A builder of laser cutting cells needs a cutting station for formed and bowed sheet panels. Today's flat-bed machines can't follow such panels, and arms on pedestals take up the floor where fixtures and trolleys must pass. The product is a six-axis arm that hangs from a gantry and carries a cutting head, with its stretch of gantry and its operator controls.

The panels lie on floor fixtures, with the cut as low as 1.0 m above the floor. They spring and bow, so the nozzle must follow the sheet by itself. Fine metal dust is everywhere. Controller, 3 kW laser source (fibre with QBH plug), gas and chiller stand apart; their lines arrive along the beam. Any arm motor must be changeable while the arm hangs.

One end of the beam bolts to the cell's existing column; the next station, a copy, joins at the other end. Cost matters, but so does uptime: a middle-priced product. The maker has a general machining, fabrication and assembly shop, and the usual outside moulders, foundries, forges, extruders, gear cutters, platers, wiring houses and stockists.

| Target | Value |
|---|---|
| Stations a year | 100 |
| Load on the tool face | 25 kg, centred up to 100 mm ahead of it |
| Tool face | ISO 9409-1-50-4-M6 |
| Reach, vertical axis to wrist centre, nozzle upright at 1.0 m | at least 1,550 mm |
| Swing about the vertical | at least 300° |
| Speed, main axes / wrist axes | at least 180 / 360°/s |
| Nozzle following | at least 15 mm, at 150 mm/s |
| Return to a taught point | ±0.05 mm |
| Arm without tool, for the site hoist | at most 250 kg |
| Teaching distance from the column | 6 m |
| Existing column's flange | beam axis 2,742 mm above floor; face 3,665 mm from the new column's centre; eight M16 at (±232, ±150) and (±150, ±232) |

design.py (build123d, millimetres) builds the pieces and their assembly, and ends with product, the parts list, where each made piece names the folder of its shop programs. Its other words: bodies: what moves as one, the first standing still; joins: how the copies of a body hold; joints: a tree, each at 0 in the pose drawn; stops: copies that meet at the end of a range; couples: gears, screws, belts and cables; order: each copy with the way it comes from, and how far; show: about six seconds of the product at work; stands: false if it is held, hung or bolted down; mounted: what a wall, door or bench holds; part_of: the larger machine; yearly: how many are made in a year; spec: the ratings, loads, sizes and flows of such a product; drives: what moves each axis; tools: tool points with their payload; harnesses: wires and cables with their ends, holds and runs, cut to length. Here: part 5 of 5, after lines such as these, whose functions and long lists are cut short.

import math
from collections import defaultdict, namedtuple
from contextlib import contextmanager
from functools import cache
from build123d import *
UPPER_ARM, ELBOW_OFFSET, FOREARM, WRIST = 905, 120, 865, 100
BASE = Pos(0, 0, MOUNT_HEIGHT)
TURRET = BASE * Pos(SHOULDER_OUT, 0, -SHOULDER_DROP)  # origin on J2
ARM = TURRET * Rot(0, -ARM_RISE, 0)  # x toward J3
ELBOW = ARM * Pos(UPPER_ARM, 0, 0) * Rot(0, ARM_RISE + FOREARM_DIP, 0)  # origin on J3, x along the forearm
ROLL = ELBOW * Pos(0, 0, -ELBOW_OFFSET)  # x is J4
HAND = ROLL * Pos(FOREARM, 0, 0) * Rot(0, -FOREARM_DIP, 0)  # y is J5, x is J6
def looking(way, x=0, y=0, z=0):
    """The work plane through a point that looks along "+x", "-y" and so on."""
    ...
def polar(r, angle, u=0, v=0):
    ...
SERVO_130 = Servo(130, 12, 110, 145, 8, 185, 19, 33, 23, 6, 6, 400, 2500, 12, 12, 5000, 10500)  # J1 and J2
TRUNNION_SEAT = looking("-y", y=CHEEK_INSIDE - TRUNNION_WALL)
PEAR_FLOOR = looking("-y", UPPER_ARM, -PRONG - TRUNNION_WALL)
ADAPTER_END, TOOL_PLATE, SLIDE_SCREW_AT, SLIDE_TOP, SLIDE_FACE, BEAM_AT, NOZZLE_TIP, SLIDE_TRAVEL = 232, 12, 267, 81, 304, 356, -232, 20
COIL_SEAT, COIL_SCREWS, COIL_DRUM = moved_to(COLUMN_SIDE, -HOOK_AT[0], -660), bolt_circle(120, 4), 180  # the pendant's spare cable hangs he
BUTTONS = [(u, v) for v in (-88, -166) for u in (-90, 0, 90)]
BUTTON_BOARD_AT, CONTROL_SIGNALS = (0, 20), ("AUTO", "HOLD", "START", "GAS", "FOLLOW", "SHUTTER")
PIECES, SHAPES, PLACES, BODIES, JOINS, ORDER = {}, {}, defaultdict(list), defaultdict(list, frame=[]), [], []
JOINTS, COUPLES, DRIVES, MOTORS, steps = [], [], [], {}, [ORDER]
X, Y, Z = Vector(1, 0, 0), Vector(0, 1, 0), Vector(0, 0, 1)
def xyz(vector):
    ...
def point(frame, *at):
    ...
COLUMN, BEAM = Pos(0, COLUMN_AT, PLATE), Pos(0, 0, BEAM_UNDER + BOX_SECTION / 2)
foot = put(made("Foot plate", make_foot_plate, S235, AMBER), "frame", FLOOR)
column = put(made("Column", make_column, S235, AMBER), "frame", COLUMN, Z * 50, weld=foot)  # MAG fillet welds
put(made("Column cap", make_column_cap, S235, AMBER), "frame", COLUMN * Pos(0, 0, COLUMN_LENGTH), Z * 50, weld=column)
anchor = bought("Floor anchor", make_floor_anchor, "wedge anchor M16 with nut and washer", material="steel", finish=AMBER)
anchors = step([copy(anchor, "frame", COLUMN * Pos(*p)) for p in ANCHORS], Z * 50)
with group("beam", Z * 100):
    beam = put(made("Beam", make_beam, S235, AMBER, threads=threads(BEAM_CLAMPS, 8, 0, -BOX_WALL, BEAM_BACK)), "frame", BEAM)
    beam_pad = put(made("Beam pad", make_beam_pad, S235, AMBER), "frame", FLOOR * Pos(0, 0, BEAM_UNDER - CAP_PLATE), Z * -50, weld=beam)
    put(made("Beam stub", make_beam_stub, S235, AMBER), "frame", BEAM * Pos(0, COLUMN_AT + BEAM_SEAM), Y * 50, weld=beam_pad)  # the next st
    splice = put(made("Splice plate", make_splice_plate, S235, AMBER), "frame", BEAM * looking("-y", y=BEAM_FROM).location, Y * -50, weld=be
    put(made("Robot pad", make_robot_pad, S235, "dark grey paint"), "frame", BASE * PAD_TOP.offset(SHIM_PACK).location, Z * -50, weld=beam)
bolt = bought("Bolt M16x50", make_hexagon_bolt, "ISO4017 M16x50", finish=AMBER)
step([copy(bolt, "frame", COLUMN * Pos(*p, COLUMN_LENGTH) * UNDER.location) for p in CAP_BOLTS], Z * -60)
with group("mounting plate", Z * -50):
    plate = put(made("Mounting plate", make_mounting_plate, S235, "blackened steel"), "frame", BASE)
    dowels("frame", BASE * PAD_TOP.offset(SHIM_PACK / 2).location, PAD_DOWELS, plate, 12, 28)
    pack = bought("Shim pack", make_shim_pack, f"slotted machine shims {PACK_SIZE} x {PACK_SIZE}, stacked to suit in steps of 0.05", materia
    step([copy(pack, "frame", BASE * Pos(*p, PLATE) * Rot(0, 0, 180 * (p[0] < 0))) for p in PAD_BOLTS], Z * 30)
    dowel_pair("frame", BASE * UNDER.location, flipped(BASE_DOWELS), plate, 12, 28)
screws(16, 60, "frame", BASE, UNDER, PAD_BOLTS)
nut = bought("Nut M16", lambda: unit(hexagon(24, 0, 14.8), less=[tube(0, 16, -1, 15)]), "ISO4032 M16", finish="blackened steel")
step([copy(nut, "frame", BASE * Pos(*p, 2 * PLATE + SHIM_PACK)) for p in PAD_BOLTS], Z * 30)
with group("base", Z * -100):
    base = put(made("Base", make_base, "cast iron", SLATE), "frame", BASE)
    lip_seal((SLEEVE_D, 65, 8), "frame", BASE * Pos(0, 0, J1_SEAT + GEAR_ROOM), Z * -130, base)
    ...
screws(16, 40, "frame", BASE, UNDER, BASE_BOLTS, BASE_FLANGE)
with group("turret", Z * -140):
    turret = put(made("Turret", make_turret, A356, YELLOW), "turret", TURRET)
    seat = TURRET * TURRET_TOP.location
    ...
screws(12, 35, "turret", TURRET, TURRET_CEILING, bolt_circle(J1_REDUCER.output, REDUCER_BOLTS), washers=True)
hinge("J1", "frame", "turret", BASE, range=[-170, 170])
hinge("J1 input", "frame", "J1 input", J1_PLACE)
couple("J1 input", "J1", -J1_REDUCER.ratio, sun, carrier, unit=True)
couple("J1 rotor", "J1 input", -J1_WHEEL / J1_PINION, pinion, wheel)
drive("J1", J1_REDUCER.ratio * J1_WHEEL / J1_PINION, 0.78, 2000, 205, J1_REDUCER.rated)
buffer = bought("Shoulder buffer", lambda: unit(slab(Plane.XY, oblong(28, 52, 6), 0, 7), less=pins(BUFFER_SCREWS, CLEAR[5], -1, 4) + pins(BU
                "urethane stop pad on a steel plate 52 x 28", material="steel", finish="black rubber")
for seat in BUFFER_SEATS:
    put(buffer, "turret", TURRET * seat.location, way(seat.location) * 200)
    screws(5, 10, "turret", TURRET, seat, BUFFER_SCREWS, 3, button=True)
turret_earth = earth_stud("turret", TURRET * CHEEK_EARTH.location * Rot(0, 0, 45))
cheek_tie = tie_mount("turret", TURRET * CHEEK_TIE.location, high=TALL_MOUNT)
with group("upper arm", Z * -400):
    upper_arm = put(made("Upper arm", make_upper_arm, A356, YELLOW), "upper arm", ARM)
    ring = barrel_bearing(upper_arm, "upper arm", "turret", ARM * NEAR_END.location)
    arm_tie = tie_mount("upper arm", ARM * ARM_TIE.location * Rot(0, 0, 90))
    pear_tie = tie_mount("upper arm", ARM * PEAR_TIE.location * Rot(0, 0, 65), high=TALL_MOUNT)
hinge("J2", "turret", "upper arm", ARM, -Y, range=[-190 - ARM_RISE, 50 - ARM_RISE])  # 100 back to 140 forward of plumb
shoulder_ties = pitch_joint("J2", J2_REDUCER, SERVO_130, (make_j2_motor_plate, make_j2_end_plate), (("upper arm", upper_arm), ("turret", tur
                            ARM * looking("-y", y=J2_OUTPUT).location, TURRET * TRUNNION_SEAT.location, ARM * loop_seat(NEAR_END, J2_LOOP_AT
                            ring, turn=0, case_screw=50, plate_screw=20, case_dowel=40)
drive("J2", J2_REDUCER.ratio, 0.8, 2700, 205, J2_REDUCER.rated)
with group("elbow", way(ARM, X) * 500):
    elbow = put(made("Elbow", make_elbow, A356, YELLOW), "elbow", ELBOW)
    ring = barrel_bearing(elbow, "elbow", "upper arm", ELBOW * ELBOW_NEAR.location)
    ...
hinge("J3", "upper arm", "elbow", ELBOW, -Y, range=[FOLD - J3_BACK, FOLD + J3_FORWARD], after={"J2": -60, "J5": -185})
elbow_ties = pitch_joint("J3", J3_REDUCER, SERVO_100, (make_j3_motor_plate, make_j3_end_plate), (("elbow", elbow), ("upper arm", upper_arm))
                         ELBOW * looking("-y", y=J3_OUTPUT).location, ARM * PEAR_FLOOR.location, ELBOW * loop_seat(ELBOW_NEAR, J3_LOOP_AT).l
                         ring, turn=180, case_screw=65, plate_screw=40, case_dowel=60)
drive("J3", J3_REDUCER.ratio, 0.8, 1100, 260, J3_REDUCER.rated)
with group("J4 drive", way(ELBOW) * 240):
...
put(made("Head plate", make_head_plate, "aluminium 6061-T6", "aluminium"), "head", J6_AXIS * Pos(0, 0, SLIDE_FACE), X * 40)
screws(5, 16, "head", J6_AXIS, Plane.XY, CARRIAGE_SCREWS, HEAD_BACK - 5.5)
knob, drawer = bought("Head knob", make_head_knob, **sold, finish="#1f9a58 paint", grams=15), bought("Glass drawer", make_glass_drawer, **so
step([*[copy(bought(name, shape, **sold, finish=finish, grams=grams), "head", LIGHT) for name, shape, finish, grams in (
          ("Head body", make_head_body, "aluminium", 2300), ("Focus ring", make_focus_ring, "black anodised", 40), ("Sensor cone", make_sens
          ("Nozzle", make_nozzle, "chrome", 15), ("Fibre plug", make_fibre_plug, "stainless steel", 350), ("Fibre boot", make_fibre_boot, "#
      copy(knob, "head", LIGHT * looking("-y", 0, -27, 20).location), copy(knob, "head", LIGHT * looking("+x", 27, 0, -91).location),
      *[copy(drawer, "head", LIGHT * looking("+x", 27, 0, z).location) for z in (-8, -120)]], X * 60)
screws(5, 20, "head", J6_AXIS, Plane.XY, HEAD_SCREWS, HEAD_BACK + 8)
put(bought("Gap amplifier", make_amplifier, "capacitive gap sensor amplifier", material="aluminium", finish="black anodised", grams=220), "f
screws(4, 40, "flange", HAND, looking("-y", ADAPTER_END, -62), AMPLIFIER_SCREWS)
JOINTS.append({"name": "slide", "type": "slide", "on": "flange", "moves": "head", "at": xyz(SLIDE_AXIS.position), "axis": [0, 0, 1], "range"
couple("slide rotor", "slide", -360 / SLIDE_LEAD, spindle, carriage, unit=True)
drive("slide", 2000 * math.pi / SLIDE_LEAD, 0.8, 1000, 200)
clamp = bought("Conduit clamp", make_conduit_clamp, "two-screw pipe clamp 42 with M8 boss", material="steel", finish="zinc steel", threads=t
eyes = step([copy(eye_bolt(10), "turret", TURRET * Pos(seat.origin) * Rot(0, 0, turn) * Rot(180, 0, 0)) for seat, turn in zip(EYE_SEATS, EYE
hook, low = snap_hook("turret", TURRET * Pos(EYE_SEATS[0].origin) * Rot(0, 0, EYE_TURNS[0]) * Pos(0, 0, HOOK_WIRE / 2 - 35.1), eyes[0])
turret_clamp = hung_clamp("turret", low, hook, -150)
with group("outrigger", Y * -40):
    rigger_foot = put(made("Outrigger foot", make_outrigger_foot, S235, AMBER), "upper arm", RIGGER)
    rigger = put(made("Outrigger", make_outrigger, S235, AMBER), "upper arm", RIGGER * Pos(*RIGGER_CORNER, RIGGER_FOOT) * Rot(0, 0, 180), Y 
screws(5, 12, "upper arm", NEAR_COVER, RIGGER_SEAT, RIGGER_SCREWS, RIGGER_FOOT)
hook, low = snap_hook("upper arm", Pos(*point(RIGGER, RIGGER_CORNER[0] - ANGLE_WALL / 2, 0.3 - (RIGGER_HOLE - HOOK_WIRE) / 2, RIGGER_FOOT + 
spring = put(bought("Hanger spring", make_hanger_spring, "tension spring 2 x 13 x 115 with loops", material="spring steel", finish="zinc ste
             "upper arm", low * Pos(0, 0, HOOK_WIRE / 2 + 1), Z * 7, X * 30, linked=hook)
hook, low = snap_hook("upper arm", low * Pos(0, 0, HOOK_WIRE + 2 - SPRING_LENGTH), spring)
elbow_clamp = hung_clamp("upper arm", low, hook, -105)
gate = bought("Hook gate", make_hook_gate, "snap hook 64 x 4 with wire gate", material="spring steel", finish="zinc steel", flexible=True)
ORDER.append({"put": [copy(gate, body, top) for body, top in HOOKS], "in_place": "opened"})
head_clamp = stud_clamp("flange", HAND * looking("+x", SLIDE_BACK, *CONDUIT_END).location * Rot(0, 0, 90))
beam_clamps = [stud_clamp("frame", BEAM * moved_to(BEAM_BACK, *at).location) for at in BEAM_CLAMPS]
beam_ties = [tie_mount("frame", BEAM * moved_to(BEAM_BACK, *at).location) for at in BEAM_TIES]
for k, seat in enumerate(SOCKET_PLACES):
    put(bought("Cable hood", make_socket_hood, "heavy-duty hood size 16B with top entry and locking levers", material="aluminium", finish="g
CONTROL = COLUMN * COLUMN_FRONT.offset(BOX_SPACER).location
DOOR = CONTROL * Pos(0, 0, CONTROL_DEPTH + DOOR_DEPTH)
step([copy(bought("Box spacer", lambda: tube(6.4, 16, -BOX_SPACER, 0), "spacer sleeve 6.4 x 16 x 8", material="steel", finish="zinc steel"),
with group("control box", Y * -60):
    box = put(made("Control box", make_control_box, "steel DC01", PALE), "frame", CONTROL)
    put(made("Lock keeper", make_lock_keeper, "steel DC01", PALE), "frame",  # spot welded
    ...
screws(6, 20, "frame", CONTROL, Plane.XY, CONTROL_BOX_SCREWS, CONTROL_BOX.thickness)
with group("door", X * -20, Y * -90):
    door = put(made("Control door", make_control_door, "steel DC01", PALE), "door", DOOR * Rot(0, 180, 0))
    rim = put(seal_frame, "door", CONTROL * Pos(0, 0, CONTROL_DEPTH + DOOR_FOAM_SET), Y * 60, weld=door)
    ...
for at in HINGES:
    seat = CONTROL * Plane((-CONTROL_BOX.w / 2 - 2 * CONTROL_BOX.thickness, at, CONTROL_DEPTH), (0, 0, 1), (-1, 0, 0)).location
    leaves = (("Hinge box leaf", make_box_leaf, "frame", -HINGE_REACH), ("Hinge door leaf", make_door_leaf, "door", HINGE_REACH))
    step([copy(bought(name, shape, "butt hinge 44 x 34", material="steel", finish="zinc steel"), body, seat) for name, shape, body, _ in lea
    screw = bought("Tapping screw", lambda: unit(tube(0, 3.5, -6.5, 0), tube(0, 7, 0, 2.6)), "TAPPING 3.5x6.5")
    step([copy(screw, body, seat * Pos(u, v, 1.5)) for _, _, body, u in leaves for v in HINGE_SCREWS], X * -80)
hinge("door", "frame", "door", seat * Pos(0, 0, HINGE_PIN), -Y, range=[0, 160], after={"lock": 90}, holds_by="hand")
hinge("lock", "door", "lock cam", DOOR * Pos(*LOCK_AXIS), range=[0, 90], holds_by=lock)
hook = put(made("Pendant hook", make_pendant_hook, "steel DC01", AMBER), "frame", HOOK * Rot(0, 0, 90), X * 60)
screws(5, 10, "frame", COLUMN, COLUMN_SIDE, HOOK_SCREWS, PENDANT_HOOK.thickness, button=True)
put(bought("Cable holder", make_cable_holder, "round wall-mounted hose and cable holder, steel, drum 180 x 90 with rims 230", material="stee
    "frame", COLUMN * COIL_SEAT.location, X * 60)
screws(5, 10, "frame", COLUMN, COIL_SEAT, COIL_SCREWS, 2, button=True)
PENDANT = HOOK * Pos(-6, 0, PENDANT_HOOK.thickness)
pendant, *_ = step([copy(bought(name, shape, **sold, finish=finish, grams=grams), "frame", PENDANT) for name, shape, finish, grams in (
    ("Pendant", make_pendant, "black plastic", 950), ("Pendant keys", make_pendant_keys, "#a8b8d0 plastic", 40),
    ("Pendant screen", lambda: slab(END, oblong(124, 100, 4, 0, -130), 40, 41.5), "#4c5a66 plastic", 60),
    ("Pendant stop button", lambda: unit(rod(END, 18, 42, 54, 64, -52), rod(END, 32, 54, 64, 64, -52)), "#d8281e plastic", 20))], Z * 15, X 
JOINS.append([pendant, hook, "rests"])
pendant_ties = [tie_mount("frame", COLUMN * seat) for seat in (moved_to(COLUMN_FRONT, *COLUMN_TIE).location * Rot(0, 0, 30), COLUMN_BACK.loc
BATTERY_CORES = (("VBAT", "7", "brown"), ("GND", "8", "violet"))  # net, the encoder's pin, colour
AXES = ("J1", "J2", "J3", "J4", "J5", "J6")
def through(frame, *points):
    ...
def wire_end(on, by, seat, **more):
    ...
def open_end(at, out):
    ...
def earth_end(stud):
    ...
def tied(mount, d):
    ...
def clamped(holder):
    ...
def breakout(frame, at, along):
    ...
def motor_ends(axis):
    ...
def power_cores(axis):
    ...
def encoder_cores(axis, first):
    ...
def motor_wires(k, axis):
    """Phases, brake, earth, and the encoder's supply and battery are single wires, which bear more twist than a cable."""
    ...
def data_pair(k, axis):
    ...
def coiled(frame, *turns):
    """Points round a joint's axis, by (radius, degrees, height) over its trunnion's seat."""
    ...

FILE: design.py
def socket_contacts(k):
    """The crimp contacts at the back of a base socket, and its earth terminal."""
    seat = SOCKET_PLACES[k] * looking("-z", z=-8).location
    contacts = {str(n + 1): point(seat, 5 * (n % 4 - 1.5), 5 * (n // 4 - 4.5), 0) for n in range(40)}
    return wire_end(f"Base socket-{k + 1}", "ferrule", seat, pins=contacts | {"PE": point(seat, 0, 30, 0)}, amps=16, mm2=4)


def covered(cover, *via):
    return {"via": list(via), "cover": cover}


def branches(axis, hold, frame, power, encoder):
    """The two short runs to a motor: (free length, points) each."""
    return [covered("braid", hold, length, *through(frame, *points), f"{axis} {use}") for use, (length, *points) in (("power", power), ("encoder", encoder))]


# The wires and thin cables have no common jacket: they lie loose in a wide braid against chafing, so that each bends and twists by itself.
# J1 and J4 are crossed along the axis, and tied at the middle of their ranges: 170 degrees each way on 300, and 200 on 460, where the data pairs bear 690 a metre.
# J2 and J3 have no such length. An arm on the link carries the harness through the trunnion untwisted, and from its tie a loose coil winds and unwinds under the cover.
J2_COIL = [(88, 180, 50), (86, 235, 54), (78, 290, 54), (64, 345, 50), (54, 400, 44), (48, 455, 38), (45, 510, 32), (44, 560, 28)]
J3_COIL = [(95, 255, 46), (92, 315, 46), (90, 375, 42), (82, 435, 36), (60, 490, 29)]
ARM_HARNESS = {
    "name": "Arm", "after": elbow_ties[0][0],
    "ends": {"power": socket_contacts(0), "signal": socket_contacts(1), "battery": {"board": "Battery board-1", "ref": "J1"},
             "earth splice": {"by": "splice", **breakout(BASE, (-112, 62, -125), (0, 0, -1))},
             "base earth": earth_end(base_earth), "turret earth": earth_end(turret_earth),
             **{name: end for axis in AXES for name, end in motor_ends(axis).items()}},

    "holds": {"fan": breakout(BASE, (-140, 0, -110), (1, 0, 1)), "base": tied(base_post, 15) | {"after": base_post[0]}, "cheek": tied(cheek_tie, 15), "arm": tied(arm_tie, 14),
              "pear": tied(pear_tie, 12), "elbow": tied(elbow_tie, 12), "forearm": tied(forearm_tie, 8) | {"after": forearm_tie[0]},
              "J2 loop": tied(shoulder_ties[0], 15), "J3 loop": tied(elbow_ties[0], 13),
              "J2 bore": tied(shoulder_ties[1], 15) | {"after": shoulder_ties[1][0]}},  # looped on loosely with its arm, and pulled tight through the trunnion
    "runs": [covered("braid", "power", 105, "fan"), covered("braid", "signal", 105, "fan"),
             covered("braid", "battery", 290, *through(BASE, (-182, 20, -240), (-178, 70, -235), (-178, 70, -190), (-178, 15, -175)), "fan"),
             ["fan", 120, *through(BASE, (-118, 22, -82), (-112, 52, -90)), "earth splice"],
             covered("braid", "fan", 175, *through(BASE, (-110, 0, -68), (-75, 0, -52), (-45, 0, -70)), "base"),
             covered("braid", "base", 620, *through(BASE, (-22, 0, -175), (0, 0, -245), (0, 0, -345)), *through(TURRET, (-75, -35, 240), (-78, -110, 222), (-84, -195, 205), (-85, -236, 158)), "cheek"),
             covered("braid", "cheek", 520, *coiled(TURRET * TRUNNION_SEAT.location, *J2_COIL), "J2 loop"),
             covered("braid", "J2 loop", 88, "J2 bore"),
             covered("braid", "J2 bore", 320, *through(ARM, (15, -105, 3), (110, -65, 8), (190, -45, 15)), "arm"),
             covered("braid", "arm", 530, *through(ARM, (400, -65, 10), (520, -108, 0), (605, -117, -8), (680, -138, -26)), "pear"),
             covered("braid", "pear", 590, *coiled(ARM * PEAR_FLOOR.location, *J3_COIL), "J3 loop"),
             covered("braid", "J3 loop", 151, *through(ELBOW, (15, -127, -26), (12, -106, -4), (-8, -70, -8)), "elbow"),
             covered("braid", "elbow", 585, *through(ELBOW, (-50, -38, -85), (-22, -14, -120), (40, 0, -120), (180, 0, -120)), "forearm"),
             ["fan", 215, *through(BASE, (-108, -8, -92), (-98, -14, -125), (-118, -8, -180), (-108, 0, -214)), "base earth"],
             ["cheek", 90, *through(TURRET, (-90, -226, 82), (-100, -205, 66)), "turret earth"],
             *branches("J1", "fan", BASE, (215, (-100, 25, -70), (-40, 26, -50), (10, 8, -52)), (220, (-100, -25, -70), (-40, -26, -50), (10, -9, -52))),
             *branches("J2", "arm", ARM, (430, (315, -15, 5), (300, 35, -15), (220, 25, -30), (140, -40, -22), (85, -59, -8)), (465, (325, -15, 18), (305, 50, 10), (215, 40, 5), (140, -25, 5), (85, -56, 8))),
             *branches("J3", "elbow", ELBOW, (150, (-58, -36, -62), (-82, -22, -42), (-75, -20, -10)), (185, (-58, -42, -66), (-92, -30, -42), (-85, -22, 2))),
             *branches("J4", "elbow", ELBOW, (400, (-62, -52, -62), (-92, -52, -30), (-75, -52, 50), (0, -52, 88), (70, -48, 85), (98, -43, 55)),
                       (380, (-62, -46, -66), (-100, -44, -30), (-70, -42, 45), (0, -44, 74), (62, -43, 72), (84, -43, 50))),
             *branches("J5", "forearm", ROLL, (230, (485, 10, 20), (520, -4, 39), (590, -24, 42)), (240, (485, 4, 16), (520, -18, 38), (590, -42, 42))),
             *branches("J6", "forearm", ROLL, (165, (482, 6, -14), (508, -18, -32), (535, -28, -42)), (205, (482, 2, -10), (508, -26, -26), (540, -44, -42), (563, -26, -40)))],
    "wires": [*(wire for k, axis in enumerate(AXES) for wire in motor_wires(k, axis)),
              *(["PE", "earth splice.1", end, "AWG14 PTFE flex 600 V green-yellow", 0] for end in ("power.PE", "base earth.1", "turret earth.1"))],
    "cables": [data_pair(k, axis) for k, axis in enumerate(AXES)]}

BASE_CABLES = [{"name": f"{use} cable",
                "ends": {"hood": wire_end(f"Base socket-{k + 1}", "heavy-duty", SOCKET_PLACES[k] * Pos(0, 0, 92), drawn=f"Cable hood-{k + 1}", keyed="by coding pins"),
                         "controller": open_end(beam_ties[k][1].position + (-d / 2, 0, 130), -Z)},
                "holds": {"beam": tied(beam_ties[k], d)},
                "runs": [["hood", *loop, "beam", 130, "controller"]],
                "cables": [{"kind": kind, "d": d, "from": "controller", "to": "hood", "amps": amps}]}
               for k, (use, kind, d, amps, loop) in enumerate((
                   ("Power", "ready-made motor cable", 20, SERVO_130.amps, [915, [-420, 10, 2335], [-490, -110, 2320], [-450, -230, 2400], [-330, -290, 2580]]),
                   ("Signal", "ready-made screened encoder cable", 14, 0.15, [730, [-400, -62, 2352], [-440, -130, 2355], [-410, -205, 2430], [-315, -250, 2590]])))]

# The water cools the head's collimator and focus lens, then the fibre's plug. The conduit is slit, so that the fibre is laid in with its plug on.
HEAD_HARNESS = {
    "name": "Head",
    "ends": {"cabinets": open_end(beam_clamps[0][1].position + Z * 280, -Z), **motor_ends("slide"),
             "amplifier": wire_end("Gap amplifier-1", "M8 4", HAND * looking("+x", ADAPTER_END + 46, -53, -26).location),
             "gas": wire_end("Head body-1", "fitting", LIGHT * looking("+y", 0, 27, -108).location),
             "water in": wire_end("Head body-1", "fitting", LIGHT * looking("-y", 0, -23, 105).location),
             "water out": wire_end("Fibre plug-1", "fitting", LIGHT * looking("-y", -18, -4, 174).location),
             "fibre": wire_end("Fibre boot-1", "lead", LIGHT * Pos(0, 0, 378))},
    "holds": {"beam": clamped(beam_clamps[0]), "turret": clamped(turret_clamp), "elbow": clamped(elbow_clamp), "head": clamped(head_clamp)},
    "runs": [covered("conduit 31", "cabinets", 280, "beam", 1560, [-350, -310, 2170], [-490, -235, 1890], [-440, -190, 1685], [-205, -185, 1590], "turret",
                     1485, [265, -200, 1470], [515, -305, 1315], [645, -420, 1490], [650, -430, 1725], [730, -415, 1930], "elbow",
                     1720, [1220, -540, 1960], [1490, -630, 1820], [1550, -600, 1640], [1450, -450, 1490], [1340, -265, 1425], "head"),
             ["head", 90, "slide power"], ["head", 105, "slide encoder"],
             ["head", 165, *through(HAND, (300, -68, 50), (335, -62, 20), (338, -56, -18)), "amplifier"],
             covered("sleeve", "head", 465, *through(HAND, (304, -30, 44), (316, 50, 40), (332, 122, 15), (348, 142, -50), (356, 100, -102)), "gas"),
             ["head", 160, *through(HAND, (305, -64, 62), (338, -72, 92), (355, -55, 104)), "water in"],
             ["head", 215, *through(HAND, (300, -62, 72), (315, -66, 130), (335, -48, 170)), "water out"],
             ["head", 1230, *through(HAND, (299, -20, 53), (302, 100, 62), (312, 240, 125), (326, 325, 270), (340, 315, 430), (350, 200, 545), (355, 50, 505)), "fibre"]],  # a free bow of about R 100, which the slide hardly changes
    "cables": [{"kind": "6x0.5 robot cable", "d": 7, "from": "cabinets", "to": "slide power", "cores": [[net, str(pin), str(pin), colour, amps] for net, pin, _, colour, amps in power_cores("slide")]},
               {"kind": "3x2x0.14 screened robot cable", "d": 4.6, "from": "cabinets", "to": "slide encoder",
                "cores": [*encoder_cores("slide", 6), *([f"slide {net}", str(6 + int(pin)), pin, colour, 0.001] for net, pin, colour in BATTERY_CORES)]},
               {"kind": "ready-made screened robot cable", "d": 4, "from": "cabinets", "to": "amplifier", "amps": 0.1},
               *[{"kind": "PU hose 6x4", "d": 6, "from": "cabinets", "to": line} for line in ("water in", "water out")],
               {"kind": "braided gas hose 10x6, 40 bar", "d": 10, "from": "cabinets", "to": "gas"},
               {"kind": "fibre", "d": 8, "from": "cabinets", "to": "fibre"}]}

WATER_LINK = {
    "name": "Water link",
    "ends": {"head": wire_end("Head body-1", "fitting", LIGHT * looking("+y", 0, 30, -52).location),
             "plug": wire_end("Fibre plug-1", "fitting", LIGHT * looking("+y", 18, 4, 174).location)},
    "runs": [["head", 280, *through(LIGHT, (0, 62, -25), (0, 58, 60), (12, 42, 148)), "plug"]],
    "cables": [{"kind": "PU hose 6x4", "d": 6, "from": "head", "to": "plug"}]}

SENSOR_LEAD = {
    "name": "Gap sensor",
    "ends": {"amplifier": wire_end("Gap amplifier-1", "SMA", HAND * looking("-z", ADAPTER_END + 20, -46, -49).location),
             "sensor": wire_end("Head body-1", "SMA", LIGHT * looking("-x", -22, 0, -137.5).location)},
    "runs": [["amplifier", 150, *through(HAND, (246, -46, -115), (275, -14, -146)), "sensor"]],
    "cables": [{"kind": "coax", "d": 2.5, "from": "amplifier", "to": "sensor", "amps": 0.01}]}

BOX_HARNESS = {  # the loom crosses to the door along the hinges' axis
    "name": "Control box", "after": "@control box",
    "ends": {"controller": open_end(beam_clamps[1][1].position + Z * 280, -Z),
             **{name: {"board": "Button board-1", "ref": ref} for name, ref in (("feed", "J1"), ("buttons", "J2"), ("supply", "J3"))},
             **{signal: wire_end(button, "screw", DOOR * looking("-z", *at, -32).location, pitch=10) for signal, button, at in zip(CONTROL_SIGNALS, buttons, BUTTONS)},
             "display power": wire_end("Height controller-1", "screw", DOOR * looking("-z", -80, 100, -40).location, pitch=5),
             "display signal": wire_end("Height controller-1", "M12 8", DOOR * looking("-z", -104, 175, -40).location, exit=xyz(-Z))},
    "holds": {"beam": clamped(beam_clamps[1]), "box": clamped(box_gland), "wall": tied(wall_tie, 11),
              "door": tied(door_tie, 11) | {"after": "@door"}, "row": tied(row_tie, 7) | {"after": "@door"}},
    "runs": [covered("conduit 31", "controller", 280, "beam", 1095, [-180, 1935, 2370], [-230, 1955, 2090], [-105, 1970, 1885], "box"),
             ["box", 275, *through(CONTROL, (5, 170, 70), (15, 90, 80)), "feed"],
             ["box", 630, *through(CONTROL, (-20, 170, 50), (-75, 50, 30), (-70, -120, 30), (-70, -195, 40), (-108, -225, 58), (-140, -200, 70)), "wall"],
             covered("braid", "buttons", 355, *through(CONTROL, (15, -25, 55), (-40, -120, 45), (-85, -195, 50), (-125, -205, 66)), "wall"),
             ["supply", 310, *through(CONTROL, (-40, -25, 50), (-60, -120, 52), (-92, -190, 55), (-125, -200, 68)), "wall"],
             covered("braid", "wall", 225, *through(CONTROL, (-125, -80, 95)), "door"),
             ["door", 180, *through(DOOR, (-132, 55, -30), (-116, 105, -58)), "display signal"],
             ["door", 145, *through(DOOR, (-122, 48, -32), (-98, 75, -66)), "display power"],
             covered("braid", "door", 185, *through(DOOR, (-105, 46, -16), (-60, 25, -16)), "row"),
             *[covered("sleeve", "row", length, *through(DOOR, (-45, -85, -35), (0.6 * u - 18, 0.6 * v - 40, -68)), signal)
               for signal, (u, v), length in zip(CONTROL_SIGNALS, BUTTONS, (140, 140, 215, 170, 170, 235))]],
    "wires": [*(wire for k, signal in enumerate(CONTROL_SIGNALS, 1) for wire in (
                  [signal, f"buttons.{k}", f"{signal}.1", "AWG22 flex blue", 0.01], ["+24V_FUSED", f"buttons.{k + 6}", f"{signal}.2", "AWG22 flex red", 0.01])),
              ["+24V_FUSED", "supply.1", "display power.1", "AWG22 flex red", 0.3], ["GND", "supply.2", "display power.2", "AWG22 flex black", 0.3]],
    "cables": [{"kind": "8x0.34 control cable", "d": 7, "from": "controller", "to": "feed",
                "cores": [[net, str(pin), str(pin), colour, 0.4 if pin > 6 else 0.01] for pin, (net, colour) in
                          enumerate(zip((*CONTROL_SIGNALS, "GND", "+24V"), ("white", "brown", "green", "yellow", "grey", "pink", "blue", "red")), 1)]},
               {"kind": "ready-made screened cable", "d": 5, "from": "controller", "to": "display signal", "amps": 0.1}]}

COIL_R, COIL_TURNS, COIL_STEP = 205, 5, 12


def coil():
    """The pendant's spare length hangs in turns, side by side, over the holder's drum; those next to the pendant lie outermost and come off first."""
    middle = COIL_DRUM / 2 + 6 - COIL_R  # the turns' middle, from the drum's
    return [point(COLUMN * COIL_SEAT.location, *polar(COIL_R, 45 - angle, 0, middle), 76 - COIL_STEP * angle / 360) for angle in range(0, 360 * COIL_TURNS + 136, 45)]


PENDANT_CABLE = {
    "name": "Pendant cable",
    "ends": {"pendant": wire_end(pendant, "lead", PENDANT * looking("-z", 14, -40, -400).location), "controller": open_end(beam_ties[2][1].position + (-5, 0, 130), -Z)},
    "holds": {"foot": tied(pendant_ties[0], 10), "column": tied(pendant_ties[1], 10), "beam": tied(beam_ties[2], 10)},
    "runs": [["pendant", 7900, [252, 2322, 785], *coil(), [226, 2080, 308], [205, 2008, 258], [115, 1988, 150], [0, 2000, 84], "foot",
              1435, [-205, 2020, 416], [-240, 2035, 880], "column", 1120, [-215, 1990, 1900], [-215, 1810, 2280], "beam", 130, "controller"]],
    "cables": [{"kind": "ready-made pendant cable", "d": 10, "from": "controller", "to": "pendant", "amps": 0.5}]}

HARNESSES = [ARM_HARNESS, *BASE_CABLES, HEAD_HARNESS, WATER_LINK, SENSOR_LEAD, BOX_HARNESS, PENDANT_CABLE]

CUTTING_PASS = [((-38, -33, 37, -40, 0, 47, 10), 1.4, False),  # down to the end of a bowed panel, 1000 in radius
                ((-38, -33, 37, -40, 0, 47, -10), 0.4, False),  # the slide brings the nozzle onto the sheet
                ((-22, -21, 13, -22, 9, 20, -10), 0.7, True),  # over the bow, square to it
                ((0, -18, 5, 0, 12, 0, -10), 0.7, True),
                ((22, -21, 13, 22, 9, -20, -10), 0.7, True),
                ((38, -33, 37, 40, 0, -47, -10), 0.7, True),
                ((38, -33, 37, 40, 0, -47, 10), 0.3, False),
                ((0, 0, 0, 0, 0, 0, 0), 1.4, False)]


def copies(piece):
    shape = SHAPES[piece]()
    return [place * shape for place in PLACES[piece]]


def from_the_base(body="frame"):
    """The joints in the order of their tree."""
    return [each for joint in JOINTS if joint["on"] == body for each in (joint, *from_the_base(joint["moves"]))]


if __name__ == "__main__":
    assembly = Compound(children=[
        *copies("Foot plate"),  # Foot plate
        *copies("Column"),  # Column
        *copies("Column cap"),  # Column cap
        *copies("Floor anchor"),  # Floor anchor
        *copies("Beam"),  # Beam
        *copies("Beam pad"),  # Beam pad
        *copies("Beam stub"),  # Beam stub
        *copies("Splice plate"),  # Splice plate
        *copies("Robot pad"),  # Robot pad
        *copies("Bolt M16x50"),  # Bolt M16x50
        *copies("Mounting plate"),  # Mounting plate
        *copies("Dowel 12x28"),  # Dowel 12x28
        *copies("Diamond pin 12x28"),  # Diamond pin 12x28
        *copies("Shim pack"),  # Shim pack
        *copies("Screw M16x60"),  # Screw M16x60
        *copies("Nut M16"),  # Nut M16
        *copies("Base"),  # Base
        *copies("Lip seal 50x65x8"),  # Lip seal 50x65x8
        *copies("J1 reducer case"),  # J1 reducer case
        *copies("J1 reducer carrier"),  # J1 reducer carrier
        *copies("J1 reducer input"),  # J1 reducer input
        *copies("J1 wheel"),  # J1 wheel
        *copies("Screw M5x16"),  # Screw M5x16
        *copies("Screw M10x35"),  # Screw M10x35
        *copies("O-ring 106x2"),  # O-ring 106x2
        *copies("Servo 130 stator"),  # Servo 130 stator
        *copies("Servo 130 rotor"),  # Servo 130 rotor
        *copies("Servo 130 brake"),  # Servo 130 brake
        *copies("Servo 130 encoder"),  # Servo 130 encoder
        *copies("J1 pinion"),  # J1 pinion
        *copies("End washer M6"),  # End washer M6
        *copies("Button screw M6x12"),  # Button screw M6x12
        *copies("Screw M8x25"),  # Screw M8x25
        *copies("Screw plug"),  # Screw plug
        *copies("Earth stud"),  # Earth stud
        *copies("Nut M5"),  # Nut M5
        *copies("Harness post"),  # Harness post
        *copies("Screw M5x12"),  # Screw M5x12
        *copies("Screw M16x40"),  # Screw M16x40
        *copies("Turret"),  # Turret
        *copies("Dowel 20x60"),  # Dowel 20x60
        *copies("Stop cushion"),  # Stop cushion
        *copies("Diamond pin 10x20"),  # Diamond pin 10x20
        *copies("Cable sleeve"),  # Cable sleeve
        *copies("O-ring 50x2.5"),  # O-ring 50x2.5
        *copies("O-ring 14x2"),  # O-ring 14x2
        *copies("Screw with washer M12x35"),  # Screw with washer M12x35
        *copies("Shoulder buffer"),  # Shoulder buffer
        *copies("Button screw M5x10"),  # Button screw M5x10
        *copies("Tie mount 38"),  # Tie mount 38
        *copies("Button screw M4x8"),  # Button screw M4x8
        *copies("Upper arm"),  # Upper arm
        *copies("Barrel bearing inner ring"),  # Barrel bearing inner ring
        *copies("Barrel bearing outer ring"),  # Barrel bearing outer ring
        *copies("Lip seal 80x100x10"),  # Lip seal 80x100x10
        *copies("Tie mount 9"),  # Tie mount 9
        *copies("Cable trunnion"),  # Cable trunnion
        *copies("Screw M6x20"),  # Screw M6x20
        *copies("Loop arm"),  # Loop arm
        *copies("Diamond pin 8x40"),  # Diamond pin 8x40
        *copies("J2 motor plate"),  # J2 motor plate
        *copies("Screw M8x20"),  # Screw M8x20
        *copies("Screw M5x20"),  # Screw M5x20
        *copies("J2 reducer case"),  # J2 reducer case
        *copies("J2 reducer carrier"),  # J2 reducer carrier
        *copies("J2 reducer input"),  # J2 reducer input
        *copies("Screw M8x50"),  # Screw M8x50
        *copies("Dowel 8x24"),  # Dowel 8x24
        *copies("Diamond pin 8x24"),  # Diamond pin 8x24
        *copies("J2 end plate"),  # J2 end plate
        *copies("O-ring 26x2"),  # O-ring 26x2
        *copies("Screw with washer M8x30"),  # Screw with washer M8x30
        *copies("Elbow"),  # Elbow
        *copies("Lip seal 40x52x7"),  # Lip seal 40x52x7
        *copies("J4 hub"),  # J4 hub
        *copies("J4 cable tube"),  # J4 cable tube
        *copies("J4 ring shim"),  # J4 ring shim
        *copies("J4 ring gear"),  # J4 ring gear
        *copies("Lip seal 115x135x12"),  # Lip seal 115x135x12
        *copies("J4 bearing inner ring"),  # J4 bearing inner ring
        *copies("J4 bearing outer ring"),  # J4 bearing outer ring
        *copies("Screw M5x25"),  # Screw M5x25
        *copies("Buffer block"),  # Buffer block
        *copies("Elbow buffer"),  # Elbow buffer
        *copies("Diamond pin 6x60"),  # Diamond pin 6x60
        *copies("Servo 100 stator"),  # Servo 100 stator
        *copies("Servo 100 rotor"),  # Servo 100 rotor
        *copies("Servo 100 brake"),  # Servo 100 brake
        *copies("Servo 100 encoder"),  # Servo 100 encoder
        *copies("J3 motor plate"),  # J3 motor plate
        *copies("Screw M5x40"),  # Screw M5x40
        *copies("J3 reducer case"),  # J3 reducer case
        *copies("J3 reducer carrier"),  # J3 reducer carrier
        *copies("J3 reducer input"),  # J3 reducer input
        *copies("Screw M6x65"),  # Screw M6x65
        *copies("J3 end plate"),  # J3 end plate
        *copies("Screw with washer M10x35"),  # Screw with washer M10x35
        *copies("J4 drive housing"),  # J4 drive housing
        *copies("Shim 25x30"),  # Shim 25x30
        *copies("Bearing 7200 inner ring"),  # Bearing 7200 inner ring
        *copies("Bearing 7200 outer ring"),  # Bearing 7200 outer ring
        *copies("Circlip 30"),  # Circlip 30
        *copies("J4 hypoid pinion"),  # J4 hypoid pinion
        *copies("Wrist wheel"),  # Wrist wheel
        *copies("Key 3x12"),  # Key 3x12
        *copies("Shaft nut"),  # Shaft nut
        *copies("Dowel 4x12"),  # Dowel 4x12
        *copies("Diamond pin 4x12"),  # Diamond pin 4x12
        *copies("Servo 60 stator"),  # Servo 60 stator
        *copies("Servo 60 rotor"),  # Servo 60 rotor
        *copies("Servo 60 brake"),  # Servo 60 brake
        *copies("Servo 60 encoder"),  # Servo 60 encoder
        *copies("Wrist motor plate"),  # Wrist motor plate
        *copies("Wrist pinion"),  # Wrist pinion
        *copies("End washer M4"),  # End washer M4
        *copies("Screw M4x35"),  # Screw M4x35
        *copies("Forearm"),  # Forearm
        *copies("Screw with washer M5x50"),  # Screw with washer M5x50
        *copies("Dowel 6x16"),  # Dowel 6x16
        *copies("Diamond pin 6x16"),  # Diamond pin 6x16
        *copies("Mitre gear"),  # Mitre gear
        *copies("Wrist fork"),  # Wrist fork
        *copies("J5 seal"),  # J5 seal
        *copies("J5 bearing inner ring"),  # J5 bearing inner ring
        *copies("J5 bearing outer ring"),  # J5 bearing outer ring
        *copies("Wrist body"),  # Wrist body
        *copies("Shim 18x22"),  # Shim 18x22
        *copies("Input shaft"),  # Input shaft
        *copies("Key 3x8"),  # Key 3x8
        *copies("Bearing 6805 inner ring"),  # Bearing 6805 inner ring
        *copies("Bearing 6805 outer ring"),  # Bearing 6805 outer ring
        *copies("Bearing 6900 inner ring"),  # Bearing 6900 inner ring
        *copies("Bearing 6900 outer ring"),  # Bearing 6900 outer ring
        *copies("Shim 33x37"),  # Shim 33x37
        *copies("Circlip 37"),  # Circlip 37
        *copies("Wave generator"),  # Wave generator
        *copies("Belt pivot"),  # Belt pivot
        *copies("Shim 50x54"),  # Shim 50x54
        *copies("Lip seal 12x22x7"),  # Lip seal 12x22x7
        *copies("Cross shaft"),  # Cross shaft
        *copies("Bearing spacer"),  # Bearing spacer
        *copies("Shim 10x14"),  # Shim 10x14
        *copies("Screw M4x25"),  # Screw M4x25
        *copies("Wrist pulley"),  # Wrist pulley
        *copies("Gear pivot"),  # Gear pivot
        *copies("J5 drive housing"),  # J5 drive housing
        *copies("Needle bearing"),  # Needle bearing
        *copies("Nose collar"),  # Nose collar
        *copies("J5 hypoid pinion"),  # J5 hypoid pinion
        *copies("Screw M4x16"),  # Screw M4x16
        *copies("J5 ring shim"),  # J5 ring shim
        *copies("J5 ring gear"),  # J5 ring gear
        *copies("Dowel 5x32"),  # Dowel 5x32
        *copies("End cap"),  # End cap
        *copies("Wrist nose"),  # Wrist nose
        *copies("Shim 58x65"),  # Shim 58x65
        *copies("J6 bearing inner ring"),  # J6 bearing inner ring
        *copies("J6 bearing outer ring"),  # J6 bearing outer ring
        *copies("Seal cap"),  # Seal cap
        *copies("Lip seal 60x70x7"),  # Lip seal 60x70x7
        *copies("Tool flange"),  # Tool flange
        *copies("Shim 40x48"),  # Shim 40x48
        *copies("Flange spacer"),  # Flange spacer
        *copies("Flexspline"),  # Flexspline
        *copies("Circular spline"),  # Circular spline
        *copies("Screw M3x16"),  # Screw M3x16
        *copies("Screw M4x60"),  # Screw M4x60
        *copies("J6 motor plate"),  # J6 motor plate
        *copies("Motor pulley"),  # Motor pulley
        *copies("Timing belt"),  # Timing belt
        *copies("Screw with washer M5x20"),  # Screw with washer M5x20
        *copies("Connector box"),  # Connector box
        *copies("Box gasket"),  # Box gasket
        *copies("Base socket"),  # Base socket
        *copies("Screw M4x12"),  # Screw M4x12
        *copies("Screw M6x80"),  # Screw M6x80
        *copies("Battery lid"),  # Battery lid
        *copies("Battery gasket"),  # Battery gasket
        *copies("Pillar M3x8"),  # Pillar M3x8
        *copies("Battery board"),  # Battery board
        *copies("Button screw M3x6"),  # Button screw M3x6
        *copies("Button screw M4x12"),  # Button screw M4x12
        *copies("Bridge cover"),  # Bridge cover
        *copies("Bridge gasket"),  # Bridge gasket
        *copies("Cheek cover"),  # Cheek cover
        *copies("Cheek gasket"),  # Cheek gasket
        *copies("Screw M6x25"),  # Screw M6x25
        *copies("Hatch"),  # Hatch
        *copies("Hatch gasket"),  # Hatch gasket
        *copies("Arm cover"),  # Arm cover
        *copies("Arm gasket"),  # Arm gasket
        *copies("Button screw M5x6"),  # Button screw M5x6
        *copies("Elbow lid"),  # Elbow lid
        *copies("Elbow gasket"),  # Elbow gasket
        *copies("Port cover"),  # Port cover
        *copies("Port gasket"),  # Port gasket

        *copies("Forearm lid"),  # Forearm lid
        *copies("Forearm gasket"),  # Forearm gasket
        *copies("Fork cover"),  # Fork cover
        *copies("Fork gasket"),  # Fork gasket
        *copies("Tool adapter"),  # Tool adapter
        *copies("Screw M6x16"),  # Screw M6x16
        *copies("Slide plate"),  # Slide plate
        *copies("Slide base"),  # Slide base
        *copies("Slide carriage"),  # Slide carriage
        *copies("Slide screw"),  # Slide screw
        *copies("Servo 40 stator"),  # Servo 40 stator
        *copies("Servo 40 rotor"),  # Servo 40 rotor
        *copies("Servo 40 brake"),  # Servo 40 brake
        *copies("Servo 40 encoder"),  # Servo 40 encoder
        *copies("Slide coupling"),  # Slide coupling
        *copies("Set screw M4x6"),  # Set screw M4x6
        *copies("Screw M3x12"),  # Screw M3x12
        *copies("Head plate"),  # Head plate
        *copies("Head knob"),  # Head knob
        *copies("Glass drawer"),  # Glass drawer
        *copies("Head body"),  # Head body
        *copies("Focus ring"),  # Focus ring
        *copies("Sensor cone"),  # Sensor cone
        *copies("Nozzle"),  # Nozzle
        *copies("Fibre plug"),  # Fibre plug
        *copies("Fibre boot"),  # Fibre boot
        *copies("Gap amplifier"),  # Gap amplifier
        *copies("Screw M4x40"),  # Screw M4x40
        *copies("Conduit clamp"),  # Conduit clamp
        *copies("Eye bolt M10"),  # Eye bolt M10
        *copies("Snap hook"),  # Snap hook
        *copies("Eye bolt M8"),  # Eye bolt M8
        *copies("Outrigger foot"),  # Outrigger foot
        *copies("Outrigger"),  # Outrigger
        *copies("Hanger spring"),  # Hanger spring
        *copies("Hook gate"),  # Hook gate
        *copies("Stud M8x22"),  # Stud M8x22
        *copies("Cable hood"),  # Cable hood
        *copies("Box spacer"),  # Box spacer
        *copies("Control box"),  # Control box
        *copies("Lock keeper"),  # Lock keeper
        *copies("Seal frame"),  # Seal frame
        *copies("Tie pad"),  # Tie pad
        *copies("Nut M3"),  # Nut M3
        *copies("Button board"),  # Button board
        *copies("Conduit gland"),  # Conduit gland
        *copies("Gland nut"),  # Gland nut
        *copies("Control door"),  # Control door
        *copies("Door gasket"),  # Door gasket
        *copies("Selector"),  # Selector
        *copies("Amber button"),  # Amber button
        *copies("Green button"),  # Green button
        *copies("Button nut"),  # Button nut
        *copies("Height controller"),  # Height controller
        *copies("Controller keypad"),  # Controller keypad
        *copies("Controller screen"),  # Controller screen
        *copies("Door lock"),  # Door lock
        *copies("Lock spindle"),  # Lock spindle
        *copies("Lock cam"),  # Lock cam
        *copies("Hinge box leaf"),  # Hinge box leaf
        *copies("Hinge door leaf"),  # Hinge door leaf
        *copies("Tapping screw"),  # Tapping screw
        *copies("Pendant hook"),  # Pendant hook
        *copies("Cable holder"),  # Cable holder
        *copies("Pendant"),  # Pendant
        *copies("Pendant keys"),  # Pendant keys
        *copies("Pendant screen"),  # Pendant screen
        *copies("Pendant stop button"),  # Pendant stop button
    ])

product = {
    "name": "Inverted six-axis laser cutting arm on a gantry",
    "yearly": 100,
    "part_of": "two-station laser cutting cell, whose beam runs on to further columns",
    "stands": False,
    "mounted": [foot, *anchors, splice],  # the floor holds the foot, and the cell's next column the beam's near end
    "pieces": PIECES,
    "bodies": BODIES,
    "joins": JOINS,
    "joints": from_the_base(),
    "couples": sorted(COUPLES, key=lambda c: ("rotor" in c["follows"], "pinion" in c["follows"])),
    "stops": [{"joint": "slide", "at": end * SLIDE_TRAVEL / 2, "between": [carriage, rail]} for end in (-1, 1)] + [{"joint": "door", "at": 0, "between": [door, box]}],
    "drives": DRIVES,
    "tools": [{"on": flange, "at": point(HAND, WRIST, 0, 0), "payload_kg": 25}],
    "order": ORDER,
    "harnesses": HARNESSES,
    "show": [{"move": dict(zip((*AXES, "slide"), pose)), "seconds": seconds, "steady": cutting} for pose, seconds, cutting in CUTTING_PASS],
    "spec": {"grams": 1220000},  # the arm's 210 kg, and an estimate of 1010 kg for gantry, head and controls
}
